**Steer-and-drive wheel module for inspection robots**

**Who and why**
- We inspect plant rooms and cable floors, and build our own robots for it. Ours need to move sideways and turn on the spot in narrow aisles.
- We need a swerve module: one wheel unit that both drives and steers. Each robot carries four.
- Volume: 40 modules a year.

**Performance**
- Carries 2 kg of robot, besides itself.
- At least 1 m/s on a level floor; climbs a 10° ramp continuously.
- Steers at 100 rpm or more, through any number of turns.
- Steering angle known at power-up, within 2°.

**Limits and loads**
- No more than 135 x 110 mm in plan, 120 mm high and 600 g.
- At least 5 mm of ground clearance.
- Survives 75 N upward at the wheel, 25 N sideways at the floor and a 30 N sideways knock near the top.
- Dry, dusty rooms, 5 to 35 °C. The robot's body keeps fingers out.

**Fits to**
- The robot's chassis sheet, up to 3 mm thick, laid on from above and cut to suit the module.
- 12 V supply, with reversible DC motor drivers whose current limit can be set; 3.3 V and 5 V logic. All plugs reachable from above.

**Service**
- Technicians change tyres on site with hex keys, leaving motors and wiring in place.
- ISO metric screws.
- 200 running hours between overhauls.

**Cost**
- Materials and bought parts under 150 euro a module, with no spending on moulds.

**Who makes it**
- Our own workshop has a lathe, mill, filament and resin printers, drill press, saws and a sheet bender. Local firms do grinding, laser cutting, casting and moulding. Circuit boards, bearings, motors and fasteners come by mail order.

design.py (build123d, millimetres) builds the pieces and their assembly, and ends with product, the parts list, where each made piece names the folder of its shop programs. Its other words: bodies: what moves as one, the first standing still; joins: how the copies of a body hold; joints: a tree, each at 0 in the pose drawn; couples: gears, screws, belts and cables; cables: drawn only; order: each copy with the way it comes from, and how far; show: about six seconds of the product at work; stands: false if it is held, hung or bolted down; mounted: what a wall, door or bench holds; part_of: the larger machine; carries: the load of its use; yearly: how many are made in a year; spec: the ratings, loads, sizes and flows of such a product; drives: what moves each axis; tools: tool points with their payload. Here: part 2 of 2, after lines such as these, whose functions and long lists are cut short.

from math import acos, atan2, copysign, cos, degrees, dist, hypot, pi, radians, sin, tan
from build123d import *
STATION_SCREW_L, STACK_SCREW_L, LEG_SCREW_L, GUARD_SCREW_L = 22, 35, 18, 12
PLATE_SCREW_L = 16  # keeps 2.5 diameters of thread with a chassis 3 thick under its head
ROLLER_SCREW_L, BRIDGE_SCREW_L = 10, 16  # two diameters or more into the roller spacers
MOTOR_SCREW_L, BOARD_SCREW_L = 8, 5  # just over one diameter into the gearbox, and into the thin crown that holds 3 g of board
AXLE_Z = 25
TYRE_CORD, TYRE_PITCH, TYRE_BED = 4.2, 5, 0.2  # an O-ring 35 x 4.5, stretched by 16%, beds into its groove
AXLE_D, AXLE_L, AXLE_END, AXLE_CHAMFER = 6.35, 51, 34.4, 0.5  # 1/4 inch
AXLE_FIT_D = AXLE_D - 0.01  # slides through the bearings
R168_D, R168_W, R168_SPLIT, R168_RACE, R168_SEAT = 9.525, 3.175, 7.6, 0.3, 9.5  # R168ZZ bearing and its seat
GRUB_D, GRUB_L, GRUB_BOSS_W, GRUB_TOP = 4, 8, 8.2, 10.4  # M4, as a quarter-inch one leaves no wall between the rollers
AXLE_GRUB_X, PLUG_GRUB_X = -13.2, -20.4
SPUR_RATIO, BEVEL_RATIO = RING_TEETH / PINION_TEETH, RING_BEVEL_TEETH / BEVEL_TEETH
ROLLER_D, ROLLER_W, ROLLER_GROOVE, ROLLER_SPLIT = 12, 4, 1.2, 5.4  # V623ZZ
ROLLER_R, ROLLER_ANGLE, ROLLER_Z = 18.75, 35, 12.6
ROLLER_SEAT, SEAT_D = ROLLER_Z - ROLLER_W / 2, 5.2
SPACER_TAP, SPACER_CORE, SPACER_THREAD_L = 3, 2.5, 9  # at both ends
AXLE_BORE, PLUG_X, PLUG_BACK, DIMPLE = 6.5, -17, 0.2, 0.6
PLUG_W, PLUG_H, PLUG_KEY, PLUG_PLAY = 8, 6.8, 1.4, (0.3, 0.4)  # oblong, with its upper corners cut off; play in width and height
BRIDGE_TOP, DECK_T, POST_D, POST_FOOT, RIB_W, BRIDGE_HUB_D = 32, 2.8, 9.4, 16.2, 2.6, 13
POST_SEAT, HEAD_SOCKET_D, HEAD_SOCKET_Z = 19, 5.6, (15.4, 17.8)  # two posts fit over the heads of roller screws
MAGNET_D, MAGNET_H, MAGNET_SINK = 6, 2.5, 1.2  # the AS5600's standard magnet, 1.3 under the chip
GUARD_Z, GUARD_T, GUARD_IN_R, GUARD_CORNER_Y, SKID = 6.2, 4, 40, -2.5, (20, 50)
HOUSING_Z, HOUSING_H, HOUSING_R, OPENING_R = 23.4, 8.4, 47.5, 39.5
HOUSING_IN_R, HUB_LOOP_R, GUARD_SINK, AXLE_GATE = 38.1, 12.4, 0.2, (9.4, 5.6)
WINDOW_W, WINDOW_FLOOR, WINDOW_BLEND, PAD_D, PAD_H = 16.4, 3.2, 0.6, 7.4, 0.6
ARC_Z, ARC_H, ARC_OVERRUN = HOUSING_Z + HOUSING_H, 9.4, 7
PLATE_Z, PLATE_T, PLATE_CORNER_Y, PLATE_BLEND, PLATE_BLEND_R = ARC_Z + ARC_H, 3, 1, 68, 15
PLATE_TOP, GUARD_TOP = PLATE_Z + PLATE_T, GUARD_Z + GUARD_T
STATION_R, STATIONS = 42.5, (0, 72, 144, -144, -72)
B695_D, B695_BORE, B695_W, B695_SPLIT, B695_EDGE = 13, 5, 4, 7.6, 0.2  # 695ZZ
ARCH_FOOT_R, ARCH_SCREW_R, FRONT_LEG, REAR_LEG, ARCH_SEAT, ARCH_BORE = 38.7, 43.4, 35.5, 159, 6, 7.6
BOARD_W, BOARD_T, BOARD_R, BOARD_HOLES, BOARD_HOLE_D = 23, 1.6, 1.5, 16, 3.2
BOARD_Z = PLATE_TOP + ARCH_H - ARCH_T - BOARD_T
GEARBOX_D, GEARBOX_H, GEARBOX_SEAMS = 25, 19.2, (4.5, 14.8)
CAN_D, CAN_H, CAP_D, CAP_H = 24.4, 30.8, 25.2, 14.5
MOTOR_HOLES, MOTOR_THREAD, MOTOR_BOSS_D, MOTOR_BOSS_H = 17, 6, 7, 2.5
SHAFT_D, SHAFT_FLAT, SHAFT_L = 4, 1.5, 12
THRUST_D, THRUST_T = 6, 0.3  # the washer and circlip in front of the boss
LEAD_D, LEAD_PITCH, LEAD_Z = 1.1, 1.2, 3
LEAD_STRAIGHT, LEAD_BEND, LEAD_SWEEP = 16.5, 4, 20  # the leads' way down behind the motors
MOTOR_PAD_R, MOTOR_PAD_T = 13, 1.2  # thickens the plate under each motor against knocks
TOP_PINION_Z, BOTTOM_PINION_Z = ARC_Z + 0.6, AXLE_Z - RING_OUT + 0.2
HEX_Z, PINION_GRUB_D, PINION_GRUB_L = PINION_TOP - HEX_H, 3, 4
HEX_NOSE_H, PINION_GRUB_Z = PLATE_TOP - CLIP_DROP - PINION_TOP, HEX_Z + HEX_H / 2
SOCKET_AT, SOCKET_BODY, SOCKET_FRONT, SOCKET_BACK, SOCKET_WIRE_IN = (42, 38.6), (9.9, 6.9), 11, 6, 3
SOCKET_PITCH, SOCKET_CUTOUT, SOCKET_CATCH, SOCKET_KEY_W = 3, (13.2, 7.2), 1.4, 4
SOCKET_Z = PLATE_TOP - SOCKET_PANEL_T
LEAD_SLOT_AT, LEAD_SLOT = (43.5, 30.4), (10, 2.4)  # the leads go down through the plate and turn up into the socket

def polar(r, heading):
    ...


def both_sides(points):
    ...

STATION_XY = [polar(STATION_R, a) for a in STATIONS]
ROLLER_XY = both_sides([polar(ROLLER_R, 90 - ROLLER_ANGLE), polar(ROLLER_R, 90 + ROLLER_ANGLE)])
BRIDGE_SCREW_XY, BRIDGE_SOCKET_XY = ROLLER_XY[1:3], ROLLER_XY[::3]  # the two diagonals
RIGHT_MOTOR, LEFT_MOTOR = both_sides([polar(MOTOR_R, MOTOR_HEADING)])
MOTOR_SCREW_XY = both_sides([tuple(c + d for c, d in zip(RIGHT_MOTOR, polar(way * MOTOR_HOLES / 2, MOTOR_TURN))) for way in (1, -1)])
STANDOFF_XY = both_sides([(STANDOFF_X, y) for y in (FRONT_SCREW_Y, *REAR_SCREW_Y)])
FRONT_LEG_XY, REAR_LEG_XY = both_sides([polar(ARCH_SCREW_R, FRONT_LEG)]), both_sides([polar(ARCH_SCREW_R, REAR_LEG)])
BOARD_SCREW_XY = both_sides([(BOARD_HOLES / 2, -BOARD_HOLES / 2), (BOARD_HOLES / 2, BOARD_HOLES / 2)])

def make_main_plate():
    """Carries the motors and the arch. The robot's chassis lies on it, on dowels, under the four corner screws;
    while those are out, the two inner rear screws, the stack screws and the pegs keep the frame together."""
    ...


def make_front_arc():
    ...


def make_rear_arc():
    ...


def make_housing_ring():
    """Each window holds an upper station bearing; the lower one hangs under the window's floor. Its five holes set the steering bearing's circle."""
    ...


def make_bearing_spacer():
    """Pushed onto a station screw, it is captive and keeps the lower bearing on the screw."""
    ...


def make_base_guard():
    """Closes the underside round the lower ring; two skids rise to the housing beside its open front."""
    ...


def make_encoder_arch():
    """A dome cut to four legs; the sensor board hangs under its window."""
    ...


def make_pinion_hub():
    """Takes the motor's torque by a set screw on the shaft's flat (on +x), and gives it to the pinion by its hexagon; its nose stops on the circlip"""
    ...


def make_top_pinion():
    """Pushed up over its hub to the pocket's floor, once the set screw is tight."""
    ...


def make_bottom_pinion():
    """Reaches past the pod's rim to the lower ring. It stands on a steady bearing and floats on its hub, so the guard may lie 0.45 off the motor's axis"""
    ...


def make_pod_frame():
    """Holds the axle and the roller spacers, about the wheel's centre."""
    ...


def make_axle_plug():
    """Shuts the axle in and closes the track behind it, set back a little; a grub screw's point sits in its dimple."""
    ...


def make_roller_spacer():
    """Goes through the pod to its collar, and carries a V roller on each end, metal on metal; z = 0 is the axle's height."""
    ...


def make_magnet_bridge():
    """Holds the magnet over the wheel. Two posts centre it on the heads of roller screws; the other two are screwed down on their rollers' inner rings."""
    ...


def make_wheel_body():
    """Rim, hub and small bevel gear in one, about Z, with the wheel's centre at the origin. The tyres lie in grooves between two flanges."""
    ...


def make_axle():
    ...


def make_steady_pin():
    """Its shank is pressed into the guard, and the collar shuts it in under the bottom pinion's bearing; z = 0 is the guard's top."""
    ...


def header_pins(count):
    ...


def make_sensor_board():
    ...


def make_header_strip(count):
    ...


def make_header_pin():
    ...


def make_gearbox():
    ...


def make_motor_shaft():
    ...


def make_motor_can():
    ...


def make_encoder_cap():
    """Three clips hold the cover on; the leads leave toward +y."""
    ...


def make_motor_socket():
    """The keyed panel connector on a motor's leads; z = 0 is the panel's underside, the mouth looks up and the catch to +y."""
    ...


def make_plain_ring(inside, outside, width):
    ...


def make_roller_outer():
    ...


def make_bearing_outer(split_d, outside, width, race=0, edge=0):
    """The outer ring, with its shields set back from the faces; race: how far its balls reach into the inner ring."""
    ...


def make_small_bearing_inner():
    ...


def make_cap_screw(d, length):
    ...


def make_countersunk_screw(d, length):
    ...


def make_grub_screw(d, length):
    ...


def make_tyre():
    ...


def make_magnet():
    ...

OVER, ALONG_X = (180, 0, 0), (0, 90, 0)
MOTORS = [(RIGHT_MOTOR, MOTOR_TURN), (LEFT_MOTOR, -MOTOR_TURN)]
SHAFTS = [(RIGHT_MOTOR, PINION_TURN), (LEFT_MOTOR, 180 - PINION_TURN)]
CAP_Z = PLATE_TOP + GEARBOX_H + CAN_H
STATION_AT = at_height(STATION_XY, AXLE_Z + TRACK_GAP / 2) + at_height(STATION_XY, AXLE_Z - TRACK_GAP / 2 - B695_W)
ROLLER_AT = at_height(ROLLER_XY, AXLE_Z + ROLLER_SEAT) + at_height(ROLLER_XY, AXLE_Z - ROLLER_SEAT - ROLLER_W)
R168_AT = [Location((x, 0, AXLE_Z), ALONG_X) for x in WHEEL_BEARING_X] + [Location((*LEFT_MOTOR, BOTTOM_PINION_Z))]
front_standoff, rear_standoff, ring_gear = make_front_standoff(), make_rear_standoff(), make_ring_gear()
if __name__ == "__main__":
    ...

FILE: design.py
    bearing_spacer, roller_spacer, tyre, header_pin = make_bearing_spacer(), make_roller_spacer(), make_tyre(), make_header_pin()
    gearbox, motor_can, encoder_cap, motor_shaft, motor_socket = make_gearbox(), make_motor_can(), make_encoder_cap(), make_motor_shaft(), make_motor_socket()
    station_inner, station_outer = make_plain_ring(B695_BORE, B695_SPLIT, B695_W), make_bearing_outer(B695_SPLIT, B695_D, B695_W, edge=B695_EDGE)
    roller_inner, roller_outer = make_plain_ring(3, ROLLER_SPLIT, ROLLER_W), make_roller_outer()
    small_inner, small_outer = make_small_bearing_inner(), make_bearing_outer(R168_SPLIT, R168_D, R168_W, R168_RACE)
    station_screw, long_screw, leg_screw = make_cap_screw(5, STATION_SCREW_L), make_cap_screw(4, STACK_SCREW_L), make_cap_screw(4, LEG_SCREW_L)
    plate_screw, roller_screw, board_screw = make_cap_screw(4, PLATE_SCREW_L), make_cap_screw(3, ROLLER_SCREW_L), make_cap_screw(3, BOARD_SCREW_L)
    bridge_screw, pinion_hub = make_cap_screw(3, BRIDGE_SCREW_L), make_pinion_hub()
    axle_grub, pinion_grub = make_grub_screw(GRUB_D, GRUB_L), make_grub_screw(PINION_GRUB_D, PINION_GRUB_L)
    thrust_washer = make_plain_ring(SHAFT_D + 0.1, THRUST_D, THRUST_T)
    guard_screw, motor_screw = make_countersunk_screw(4, GUARD_SCREW_L), make_countersunk_screw(3, MOTOR_SCREW_L)
    assembly = Compound(children=[
        Location((0, 0, PLATE_Z)) * make_main_plate(),  # Main plate-1
        Location((0, 0, ARC_Z)) * make_front_arc(),  # Front arc-1
        Location((0, 0, ARC_Z)) * make_rear_arc(),  # Rear arc-1
        Location((0, 0, HOUSING_Z)) * make_housing_ring(),  # Housing ring-1
        Location((0, 0, GUARD_TOP)) * front_standoff,  # Front standoff-1
        Location((0, 0, PLATE_Z), (0, 180, 0)) * front_standoff,  # Front standoff-2
        Location((0, 0, GUARD_TOP)) * rear_standoff,  # Rear standoff-1
        Location((0, 0, PLATE_Z), (0, 180, 0)) * rear_standoff,  # Rear standoff-2
        Location((0, 0, GUARD_Z)) * make_base_guard(),  # Base guard-1
        Location((0, 0, PLATE_TOP)) * make_encoder_arch(),  # Encoder arch-1
        Location((0, 0, BOARD_Z + BOARD_T), (0, 180, 0)) * make_sensor_board(),  # Sensor board-1
        Location((0, 0, BOARD_Z + BOARD_T)) * make_header_strip(3),  # Supply header-1
        Location((0, 0, BOARD_Z + BOARD_T)) * make_header_strip(4),  # Bus header-1
        *[Location((*xy, BOARD_Z + BOARD_T)) * header_pin for xy in header_pins(3)],  # Supply pin
        *[Location((*xy, BOARD_Z + BOARD_T)) * header_pin for xy in header_pins(4)],  # Bus pin
        *[Location((*xy, PLATE_TOP), (0, 0, turn)) * gearbox for xy, turn in MOTORS],  # Motor gearbox
        *[Location((*xy, PLATE_TOP + GEARBOX_H)) * motor_can for xy, turn in MOTORS],  # Motor can
        *[Location((*xy, CAP_Z), (0, 0, turn)) * encoder_cap for xy, turn in MOTORS],  # Encoder cap
        *[Location((*xy, PLATE_TOP), (0, 0, turn)) * motor_shaft for xy, turn in SHAFTS],  # Motor shaft
        *[Location((*xy, PLATE_TOP - MOTOR_BOSS_H - THRUST_T - 0.05)) * thrust_washer for xy, turn in MOTORS],  # Motor washer
        *[Location((*xy, SOCKET_Z)) * motor_socket for xy in both_sides([SOCKET_AT])],  # Motor socket
        *[Location((*xy, HEX_Z), (0, 0, turn)) * pinion_hub for xy, turn in SHAFTS],  # Pinion hub
        Location((*RIGHT_MOTOR, TOP_PINION_Z), (0, 0, SHAFTS[0][1])) * make_top_pinion(),  # Top pinion-1
        Location((*LEFT_MOTOR, BOTTOM_PINION_Z), (0, 0, SHAFTS[1][1])) * make_bottom_pinion(),  # Bottom pinion-1
        *[Location((*xy, PINION_GRUB_Z), (0, 0, turn)) * Location((SHAFT_FLAT + PINION_GRUB_L, 0, 0), ALONG_X) * pinion_grub for xy, turn in SHAFTS],  # Pinion grub
        Location((*LEFT_MOTOR, GUARD_TOP)) * make_steady_pin(),  # Steady pin-1
        Location((0, 0, AXLE_Z)) * ring_gear,  # Ring gear-1
        Location((0, 0, AXLE_Z), OVER) * ring_gear,  # Ring gear-2
        Location((0, 0, AXLE_Z)) * make_pod_frame(),  # Pod frame-1
        Location((0, 0, AXLE_Z)) * make_axle_plug(),  # Axle plug-1
        Location((0, 0, AXLE_Z)) * make_magnet_bridge(),  # Magnet bridge-1
        Location((0, 0, AXLE_Z + BRIDGE_TOP - MAGNET_SINK)) * make_magnet(),  # Magnet-1
        *[Location((*xy, AXLE_Z)) * roller_spacer for xy in ROLLER_XY],  # Roller spacer
        Location((AXLE_END - AXLE_L, 0, AXLE_Z), ALONG_X) * make_axle(),  # Axle-1
        *[Location((x, 0, AXLE_Z + tip + GRUB_L)) * axle_grub for x, tip in ((AXLE_GRUB_X, AXLE_FIT_D / 2), (PLUG_GRUB_X, PLUG_H / 2 - DIMPLE))],  # Axle grub
        Location((0, 0, AXLE_Z), ALONG_X) * make_wheel_body(),  # Wheel body-1
        *[Location((k * TYRE_PITCH, 0, AXLE_Z), ALONG_X) * tyre for k in (-1, 0, 1)],  # Tyre
        *[place * small_inner for place in R168_AT],  # Small bearing inner
        *[place * small_outer for place in R168_AT],  # Small bearing outer
        *[Location(xyz) * roller_inner for xyz in ROLLER_AT],  # V roller inner
        *[Location(xyz) * roller_outer for xyz in ROLLER_AT],  # V roller outer
        *[Location(xyz) * station_inner for xyz in STATION_AT],  # Station bearing inner
        *[Location(xyz) * station_outer for xyz in STATION_AT],  # Station bearing outer
        *[Location((*xy, HOUSING_Z - PAD_H)) * bearing_spacer for xy in STATION_XY],  # Bearing spacer
        *[Location(xyz, OVER) * station_screw for xyz in STATION_AT[5:]],  # Station screw
        *[Location(xyz, OVER) * roller_screw for xyz in ROLLER_AT[4:]],  # Roller screw
        *[Location((*xy, AXLE_Z + ROLLER_SEAT + ROLLER_W)) * roller_screw for xy in BRIDGE_SOCKET_XY],  # Roller screw
        *[Location((*xy, AXLE_Z + POST_SEAT)) * bridge_screw for xy in BRIDGE_SCREW_XY],  # Bridge screw
        *[Location((*xy, PLATE_TOP + ARCH_SEAT)) * long_screw for xy in FRONT_LEG_XY],  # Stack screw
        *[Location((*xy, PLATE_TOP + ARCH_SEAT)) * leg_screw for xy in REAR_LEG_XY],  # Leg screw
        *[Location((*xy, PLATE_TOP)) * plate_screw for xy in STANDOFF_XY],  # Plate screw
        *[Location((*xy, GUARD_Z + GUARD_SINK), OVER) * guard_screw for xy in STANDOFF_XY],  # Guard screw
        *[Location((*xy, PLATE_Z - MOTOR_PAD_T), OVER) * motor_screw for xy in MOTOR_SCREW_XY],  # Motor screw
        *[Location((*xy, BOARD_Z), OVER) * board_screw for xy in BOARD_SCREW_XY],  # Board screw
    ])


def copies(name, *numbers):
    return [f"{name}-{n}" for n in numbers]


def printed(folder, colour, material="PETG"):
    return {"folder": folder, "material": material, "finish": f"{colour} plastic"}


def forming_screw(kind, d, length):
    """A steel machine screw that forms its own thread in a printed pilot hole, whose grip locks it."""
    pitch = {3: 0.5, 4: 0.7, 5: 0.8}[d]
    start = -0.62 * d if kind == COUNTERSUNK else 0
    return {"bought": f"{kind} M{d} x {length}", "finish": "steel", "material": "steel",
            "threads": [{"male": True, "d": d, "pitch": -pitch, "from": [0, 0, start], "to": [0, 0, -length]}]}


def put(names, way, travel):
    return {"put": names, "from": list(way), "travel": travel}


def bearing(name, n):
    return [f"{name} inner-{n}", f"{name} outer-{n}"]


def hook_on(n):
    """A V roller is let down inside the ring's ridge, between it and the wheel, and slid out onto its spacer."""
    x, y, z = ROLLER_AT[n - 1]
    return {"put": bearing("V roller", n), "path": [[copysign(ROLLER_ASIDE[0], -x), copysign(ROLLER_ASIDE[1], -y), 0], [0, 0, copysign(20, z - AXLE_Z)]]}


def lead(motor, turn, colour):
    """One of a motor's six leads: out of the cap, down behind the motor, through the plate, and up into its cavity. Nothing is mirrored, so both sockets are wired alike."""
    across, height, out = 2.5 - list(PIN_OUT).index(colour), CAP_Z + LEAD_Z, (*polar(1, turn + 180), 0)
    at_cap = lambda reach, z: (*(m + a + b for m, a, b in zip(motor, polar(across * LEAD_PITCH, turn + 90), polar(reach, turn + 180))), z)
    slot = (copysign(LEAD_SLOT_AT[0], motor[0]) + across * SOCKET_PITCH / 2, LEAD_SLOT_AT[1])
    cavity = tuple(c + step * SOCKET_PITCH for c, step in zip((copysign(SOCKET_AT[0], motor[0]), SOCKET_AT[1]), PIN_OUT[colour]))
    back, radius = SOCKET_Z - SOCKET_BACK, dist(slot, cavity) / 2
    lowest, over = tuple((a + b) / 2 for a, b in zip(slot, cavity)), tuple((b - a) / (2 * radius) for a, b in zip(slot, cavity))
    way = [(at_cap(CAP_D / 2 - 1, height), out), (at_cap(LEAD_STRAIGHT, height), out), (at_cap(LEAD_STRAIGHT + LEAD_BEND, height - LEAD_BEND), BELOW),
           ((*slot, height - LEAD_SWEEP), BELOW), ((*slot, PLATE_TOP), BELOW), ((*slot, back), BELOW), ((*lowest, back - radius), (*over, 0)),
           ((*cavity, back), ABOVE), ((*cavity, back + SOCKET_WIRE_IN), ABOVE)]
    return [["frame", list(point), list(direction)] for point, direction in way]


CAP, COUNTERSUNK, GRUB = "socket cap screw DIN 912", "countersunk socket screw DIN 7991", "socket set screw DIN 913"
BLACK, RED = "#232323", "#b3171d"
GEARMOTOR = "DC gear motor 25D, 20.4:1, 12 V 4.8 W, 500 rpm, 48 CPR Hall encoder"
ABOVE, BELOW, LEFT, RIGHT = (0, 0, 1), (0, 0, -1), (-1, 0, 0), (1, 0, 0)
ROLLER_ASIDE = (0.5, 1.3)  # how far a V roller is off its seat, in x and y, as it passes the ridge
# The leads in their order at the cap, each with its cavity in pitches from the socket's middle; the catch's row is +y
PIN_OUT = {"red": (1, -0.5), "black": (1, 0.5), "green": (0, -0.5), "blue": (0, 0.5), "yellow": (-1, -0.5), "white": (-1, 0.5)}
MOTOR_RATED, MOTOR_PEAK, MOTOR_SPEED = 0.11, 0.34, 3000  # N m at 0.9 A and at the 2.5 A limit; degrees a second without load
STEER_GAIN, DRIVE_GAIN = 2 * SPUR_RATIO * 0.85, 2 * SPUR_RATIO / BEVEL_RATIO * 0.77  # both motors, less the losses of printed teeth and V rollers

product = {
    "name": "3D printed differential swerve module",
    "yearly": 40,
    "part_of": "swerve-drive robot",
    "stands": False,
    "mounted": ["Main plate-1"],
    "pieces": {
        "Main plate": printed("main_plate", BLACK, "ASA"),  # ASA where a warm motor touches
        "Front arc": printed("front_arc", BLACK),
        "Rear arc": printed("rear_arc", BLACK),
        "Housing ring": printed("housing_ring", BLACK),
        "Front standoff": printed("front_standoff", BLACK),
        "Rear standoff": printed("rear_standoff", BLACK),
        "Base guard": printed("base_guard", RED),
        "Encoder arch": printed("encoder_arch", RED),
        "Top pinion": printed("top_pinion", BLACK, "ASA"),
        "Bottom pinion": printed("bottom_pinion", BLACK, "ASA"),
        "Ring gear": printed("ring_gear", RED),
        "Pod frame": printed("pod_frame", BLACK),
        "Axle plug": printed("axle_plug", BLACK),
        "Magnet bridge": printed("magnet_bridge", BLACK),
        "Bearing spacer": printed("bearing_spacer", BLACK),
        "Wheel body": printed("wheel_body", RED),
        "Axle": {"folder": "axle", "material": "aluminium 6061-T6", "finish": "aluminium"},
        "Roller spacer": {"folder": "roller_spacer", "material": "aluminium 6061-T6", "finish": "aluminium"},
        "Pinion hub": {"folder": "pinion_hub", "material": "brass C360", "finish": "brass"},
        "Steady pin": {"folder": "steady_pin", "material": "aluminium 6061-T6", "finish": "aluminium"},
        "Sensor board": {"folder": "sensor_board", "material": "FR4", "finish": "white plastic"},
        "Supply header": {"bought": "pin header 1 x 3, 2.54 pitch", "finish": "yellow plastic", "material": "PBT-GF30", "grams": 0.06},
        "Supply pin": {"bought": "pin header 1 x 3, 2.54 pitch", "finish": "steel", "material": "brass C260", "grams": 0.04},
        "Bus header": {"bought": "pin header 1 x 4, 2.54 pitch", "finish": "yellow plastic", "material": "PBT-GF30", "grams": 0.08},
        "Bus pin": {"bought": "pin header 1 x 4, 2.54 pitch", "finish": "steel", "material": "brass C260", "grams": 0.04},
        "Motor gearbox": {"bought": GEARMOTOR, "finish": "#d5d8dc paint", "material": "steel", "grams": 34,
                          "threads": [{"male": False, "d": 3, "pitch": 0.5, "from": [0, y, 0], "to": [0, y, MOTOR_THREAD]} for y in (MOTOR_HOLES / 2, -MOTOR_HOLES / 2)]},
        "Motor can": {"bought": GEARMOTOR, "finish": "#988e86 paint", "material": "steel", "grams": 54},
        "Encoder cap": {"bought": GEARMOTOR, "finish": f"{BLACK} plastic", "material": "ABS", "grams": 8},
        "Motor shaft": {"bought": GEARMOTOR, "finish": "steel", "material": "steel", "grams": 2},
        "Motor washer": {"bought": GEARMOTOR, "finish": "brass", "material": "phosphor bronze", "grams": 0.04},
        "Motor socket": {"bought": "power inlet and signal socket Micro-Fit 3.0, 2 x 3, keyed, panel mount, 5 A", "finish": "black plastic", "material": "PA6", "grams": 1.5},
        "Magnet": {"bought": f"diametrically magnetised disc magnet {MAGNET_D} x {MAGNET_H}, NdFeB N35", "finish": "chrome", "material": "NdFeB", "grams": 0.53},
        "Tyre": {"bought": "O-ring 35 x 4.5, 70 Shore A", "finish": "black rubber", "material": "rubber NBR", "grams": 2.4},  # drawn as it is stretched on
        "Small bearing inner": {"bought": "ball bearing R168ZZ 6.35 x 9.525 x 3.175", "finish": "steel", "material": "bearing steel 100Cr6", "grams": 0.2},
        "Small bearing outer": {"bought": "ball bearing R168ZZ 6.35 x 9.525 x 3.175", "finish": "steel", "material": "bearing steel 100Cr6", "grams": 0.4},
        "V roller inner": {"bought": "V-groove ball bearing V623ZZ 3 x 12 x 4", "finish": "steel", "material": "bearing steel 100Cr6", "grams": 0.5},
        "V roller outer": {"bought": "V-groove ball bearing V623ZZ 3 x 12 x 4", "finish": "steel", "material": "bearing steel 100Cr6", "grams": 1.8},
        "Station bearing inner": {"bought": "BEARING 695"},
        "Station bearing outer": {"bought": "BEARING 695"},
        "Station screw": forming_screw(CAP, 5, STATION_SCREW_L),
        "Stack screw": forming_screw(CAP, 4, STACK_SCREW_L),
        "Leg screw": forming_screw(CAP, 4, LEG_SCREW_L),
        "Plate screw": forming_screw(CAP, 4, PLATE_SCREW_L),
        "Board screw": forming_screw(CAP, 3, BOARD_SCREW_L),
        "Guard screw": forming_screw(COUNTERSUNK, 4, GUARD_SCREW_L),
        "Axle grub": forming_screw(GRUB, GRUB_D, GRUB_L),
        # Screws in metal have a locking patch: a liquid locker would craze the prints
        "Motor screw": {"bought": f"ISO10642 M3x{MOTOR_SCREW_L}", "finish": "steel"},
        "Roller screw": {"bought": f"ISO4762 M{SPACER_TAP}x{ROLLER_SCREW_L}", "finish": "steel"},
        "Bridge screw": {"bought": f"ISO4762 M{SPACER_TAP}x{BRIDGE_SCREW_L}", "finish": "steel"},
        "Pinion grub": {"bought": f"ISO4026 M{PINION_GRUB_D}x{PINION_GRUB_L}", "finish": "steel"},
    },
    "bodies": {
        "frame": ["Main plate-1"],
        "pod": ["Pod frame-1", "Axle plug-1", "Magnet bridge-1", "Magnet-1", "Axle-1", *copies("Axle grub", 1, 2), *copies("Roller spacer", *range(1, 5)),
                *copies("Roller screw", *range(1, 7)), *copies("Bridge screw", 1, 2), *copies("V roller inner", *range(1, 9)), *copies("Small bearing inner", *range(1, 5))],
        "wheel": ["Wheel body-1", *copies("Tyre", 1, 2, 3), *copies("Small bearing outer", *range(1, 5))],
        "upper ring": ["Ring gear-1"],
        "lower ring": ["Ring gear-2"],
        "right washer": ["Motor washer-1"],
        "left washer": ["Motor washer-2"],
        "top pinion": ["Top pinion-1", "Pinion hub-1", "Motor shaft-1", "Pinion grub-1"],
        "bottom pinion": ["Bottom pinion-1", "Pinion hub-2", "Motor shaft-2", "Pinion grub-2", "Small bearing outer-5"],
        **{f"V roller {n}": [f"V roller outer-{n}"] for n in range(1, 9)},
        **{f"station roller {n}": [f"Station bearing outer-{n}"] for n in range(1, 11)},
    },
    "joins": [
        ["Small bearing outer-5", "Bottom pinion-1", "press"],
        *[[name, "Wheel body-1", "press"] for name in copies("Small bearing outer", *range(1, 5))],
        ["Steady pin-1", "Base guard-1", "press"],
        ["Top pinion-1", "Pinion hub-1", "press"],
        *[[f"Bearing spacer-{n}", f"Station screw-{n}", "press"] for n in range(1, 6)],
        *[[name, "Pod frame-1", "glue"] for name in copies("Roller spacer", *range(1, 5))],  # epoxy
        ["Magnet-1", "Magnet bridge-1", "glue"],
        *[[name, "Main plate-1", "snap"] for name in copies("Motor socket", 1, 2)],
        *[[name, "Supply header-1", "press"] for name in copies("Supply pin", 1, 2, 3)],
        *[[name, "Bus header-1", "press"] for name in copies("Bus pin", 1, 2, 3, 4)],
        *[[name, "Sensor board-1", "solder"] for name in copies("Supply pin", 1, 2, 3) + copies("Bus pin", 1, 2, 3, 4)],
    ],
    "joints": [
        {"name": "steer", "type": "hinge", "on": "frame", "moves": "pod", "at": [0, 0, AXLE_Z], "axis": [0, 0, 1]},
        {"name": "drive", "type": "hinge", "on": "pod", "moves": "wheel", "at": [0, 0, AXLE_Z], "axis": [1, 0, 0]},
        {"name": "upper ring", "type": "hinge", "on": "pod", "moves": "upper ring", "at": [0, 0, AXLE_Z + ROLLER_Z], "axis": [0, 0, 1]},
        {"name": "lower ring", "type": "hinge", "on": "pod", "moves": "lower ring", "at": [0, 0, AXLE_Z - ROLLER_Z], "axis": [0, 0, 1]},
        {"name": "top pinion steering share", "type": "hinge", "on": "frame", "moves": "right washer", "at": [*RIGHT_MOTOR, PLATE_Z], "axis": [0, 0, 1]},
        {"name": "bottom pinion steering share", "type": "hinge", "on": "frame", "moves": "left washer", "at": [*LEFT_MOTOR, PLATE_Z], "axis": [0, 0, 1]},
        {"name": "top pinion", "type": "hinge", "on": "right washer", "moves": "top pinion", "at": [*RIGHT_MOTOR, PLATE_Z], "axis": [0, 0, 1]},
        {"name": "bottom pinion", "type": "hinge", "on": "left washer", "moves": "bottom pinion", "at": [*LEFT_MOTOR, PLATE_Z], "axis": [0, 0, 1]},
        *[{"name": f"V roller {n}", "type": "hinge", "on": "pod", "moves": f"V roller {n}", "at": list(xyz), "axis": [0, 0, 1]} for n, xyz in enumerate(ROLLER_AT, 1)],
        *[{"name": f"station roller {n}", "type": "hinge", "on": "frame", "moves": f"station roller {n}", "at": list(xyz), "axis": [0, 0, 1]} for n, xyz in enumerate(STATION_AT, 1)],
    ],
    "couples": [
        {"follows": "upper ring", "drive": "drive", "ratio": -1 / BEVEL_RATIO, "between": ["Ring gear-1", "Wheel body-1"]},
        {"follows": "lower ring", "drive": "drive", "ratio": 1 / BEVEL_RATIO, "between": ["Ring gear-2", "Wheel body-1"]},
        # In truth the pinions drive: the pod turns by the mean of the two rings, and the wheel by half their difference.
        {"follows": "top pinion", "drive": "upper ring", "ratio": -SPUR_RATIO, "between": ["Top pinion-1", "Ring gear-1"]},
        {"follows": "top pinion steering share", "drive": "steer", "ratio": -SPUR_RATIO, "between": ["Top pinion-1", "Ring gear-1"]},
        {"follows": "bottom pinion", "drive": "lower ring", "ratio": -SPUR_RATIO, "between": ["Bottom pinion-1", "Ring gear-2"]},
        {"follows": "bottom pinion steering share", "drive": "steer", "ratio": -SPUR_RATIO, "between": ["Bottom pinion-1", "Ring gear-2"]},
        # The rollers are guides with 0.1 to 0.15 of play, and nothing presses them on: only those that the load bears on turn
        *[{"follows": f"V roller {n}", "drive": "upper ring" if n < 5 else "lower ring", "friction": True, "between": [f"V roller outer-{n}", f"Ring gear-{1 if n < 5 else 2}"]} for n in range(1, 9)],
        *[{"follows": f"station roller {n}", "drive": "steer", "friction": True, "between": [f"Station bearing outer-{n}", "Pod frame-1"]} for n in range(1, 11)],
    ],
    # Rated is the motors' point of best efficiency. Peak is what the H-bridges' 2.5 A give, which is about where the tyres slip; the motors' stall torque of 0.7 N m is never to be reached.
    # Spur and bevel teeth, the rings' ridges and the pod's track run in PTFE-filled silicone grease; the tyres stay dry.
    # Speeds are without load. Both motors turn each axis, and the axes share their torque and speed; each drive names only one
    "drives": [
        {"joint": "steer", "by": ["Motor gearbox-1", "Motor shaft-1"], "rated": round(MOTOR_RATED * STEER_GAIN, 2), "peak": round(MOTOR_PEAK * STEER_GAIN, 2),
         "speed": round(MOTOR_SPEED / SPUR_RATIO), "with": "drive"},
        {"joint": "drive", "by": ["Motor gearbox-2", "Motor shaft-2"], "rated": round(MOTOR_RATED * DRIVE_GAIN, 2), "peak": round(MOTOR_PEAK * DRIVE_GAIN, 2),
         "speed": round(MOTOR_SPEED / SPUR_RATIO * BEVEL_RATIO), "with": "steer"},
    ],
    "tools": [{"on": "Main plate-1", "at": [0, 0, PLATE_TOP], "payload_kg": 2}],
    "carries": [{"on": copies("Tyre", 1, 2, 3), "newtons": 25, "way": [0, 0, 1]}],  # the floor under 2 kg of robot and the module itself

    # Electrics. Battery, fuse, stop switch, H-bridges and controller are the robot's; its harness plugs into the two sockets and the two headers, all from above.
    #   12 V, 0.9 A rated and 5 A stalled a motor: one H-bridge each, which must limit it to 2.5 A, behind the stop switch -> Motor socket -> red and black leads -> motor
    #   5 V, 10 mA an encoder: the controller's regulator -> Motor socket -> blue (plus) and green (ground) leads -> encoder cap
    #   encoder channels A and B: yellow and white leads -> Motor socket -> the controller's counter inputs
    #   3.3 V, 7 mA: the controller -> Supply header (3V3, OUT, GND) -> AS5600; steering angle by OUT or by the Bus header (DIR, SCL, SDA, PGO)
    #   Both sockets, seen from above with the catch to the rear, left to right: catch row B, +5 V, motor minus; front row A, ground, motor plus
    # All of it stands still, so no lead crosses a joint. There are no brakes. The gears are open: the robot's body must keep fingers out.
    "cables": [{"d": LEAD_D, "finish": f"{colour} plastic", "through": lead(motor, turn, colour)} for motor, turn in MOTORS for colour in PIN_OUT],
    # Tyres are changed from below: lower rollers out one by one, lower ring off, grub screws back, plug and axle out through the gate, and the wheel drops out.
    # The board comes off with the arch, and the motors with the plate; the pod stays in its housing.
    "order": [
        {"group": "wheel", "steps": [
            {"put": ["Wheel body-1"]},
            *[put(bearing("Small bearing", n), way, 12) for n, way in ((2, LEFT), (1, LEFT), (4, RIGHT), (3, RIGHT))],
            *[put([name], LEFT, 25) for name in copies("Tyre", 3, 2, 1)],
        ]},
        *[{"group": f"station screw {n}", "steps": [
            {"put": [f"Station screw-{n}"]},
            put(bearing("Station bearing", n + 5), ABOVE, 25),
            put([f"Bearing spacer-{n}"], ABOVE, 25),
        ]} for n in range(1, 6)],
        {"group": "motor plate", "steps": [
            {"put": ["Main plate-1"]},
            *[put([f"{part}-{n}" for part in ("Motor gearbox", "Motor can", "Encoder cap", "Motor washer", "Motor shaft")], ABOVE, 20) for n in (1, 2)],
            put(copies("Motor screw", *range(1, 5)), BELOW, 15),
            put(copies("Pinion hub", 1, 2), BELOW, 15),
            *[put([f"Pinion grub-{n}"], (*polar(1, turn + 90), 0), 20) for n, (xy, turn) in enumerate(SHAFTS, 1)],
            put(["Top pinion-1"], BELOW, 15),
            put(copies("Motor socket", 1, 2), BELOW, 20),  # the leads go through their slot before their terminals click in
            put(copies("Front standoff", 1, 2) + copies("Rear standoff", 1, 2), BELOW, 15),
            put(copies("Plate screw", *range(1, 7)), ABOVE, 20),
        ]},
        {"group": "bottom pinion", "steps": [
            {"put": ["Bottom pinion-1"]},
            put(bearing("Small bearing", 5), BELOW, 8),
        ]},
        {"group": "guard", "steps": [
            {"put": ["Base guard-1"]},
            put(["Steady pin-1"], ABOVE, 10),
        ]},
        {"group": "encoder", "steps": [
            {"put": ["Sensor board-1"]},
            put(["Supply header-1", *copies("Supply pin", 1, 2, 3)], ABOVE, 10),
            put(["Bus header-1", *copies("Bus pin", 1, 2, 3, 4)], ABOVE, 10),
            put(["Encoder arch-1"], ABOVE, 35),
            put(copies("Board screw", *range(1, 5)), BELOW, 25),
        ]},
        {"put": ["Pod frame-1"]},
        put(copies("Roller spacer", *range(1, 5)), ABOVE, 25),
        put(["@wheel"], ABOVE, 45),
        put(["Axle-1"], LEFT, 80),
        put(["Axle plug-1"], LEFT, 25),
        put(copies("Axle grub", 1, 2), ABOVE, 25),
        put(["Housing ring-1"], BELOW, 40),
        put(["Front arc-1", "Rear arc-1"], ABOVE, 30),
        # One station at a time: the upper bearing slides in between its pads, and the screw brings the lower one with it
        *[step for n, heading in enumerate(STATIONS, 1) for step in (put(bearing("Station bearing", n), (*polar(1, heading), 0), 15), put([f"@station screw {n}"], BELOW, 35))],
        # The work is turned over. One gripper holds the ring in mesh until two opposite rollers are screwed on; each roller gets its screw before the next comes
        put(["Ring gear-2"], BELOW, 25),
        *[step for n in (1, 4, 2, 3) for step in (hook_on(n + 4), put([f"Roller screw-{n}"], BELOW, 30))],
        # Upright again, likewise; the last two rollers lie on their spacers, caught in the ridge, and the bridge's screws go through them
        put(["Ring gear-1"], ABOVE, 30),
        hook_on(1),
        put(["Roller screw-5"], ABOVE, 30),
        hook_on(4),
        put(["Roller screw-6"], ABOVE, 30),
        hook_on(2),
        hook_on(3),
        put(["Magnet bridge-1"], ABOVE, 20),
        put(copies("Bridge screw", 1, 2), ABOVE, 35),
        put(["Magnet-1"], ABOVE, 10),
        put(["@motor plate"], ABOVE, 55),
        # Turned over for the bottom pinion and the guard, which shuts it in
        put(["@bottom pinion"], BELOW, 45),
        put(["@guard"], BELOW, 30),
        put(copies("Guard screw", *range(1, 7)), BELOW, 15),
        put(["@encoder"], ABOVE, 70),
        put(copies("Stack screw", 1, 2) + copies("Leg screw", 1, 2), ABOVE, 55),
    ],
    "show": [
        {"move": {"drive": 720}, "seconds": 1.5},
        {"move": {"steer": 90}, "seconds": 1},
        {"move": {"steer": 360, "drive": 1800}, "seconds": 2.5},
        {"move": {"drive": 1080}, "seconds": 1.5},
    ],
    "spec": {"size": [120, 95, 108.7], "grams": 480, "volts": 12,
             "loads": [{"on": "Tyre-2", "newtons": 75, "way": [0, 0, 1], "at": [0, 0, 0]},  # a bump of 3 g
                       {"on": "Tyre-2", "newtons": 25, "way": [1, 0, 0], "at": [0, 0, 0]},  # a sideways skid
                       {"on": "Encoder cap-1", "newtons": 30, "way": [-1, 0, 0], "at": [*RIGHT_MOTOR, CAP_Z + CAP_H / 2]}]},  # a knock on a motor
}
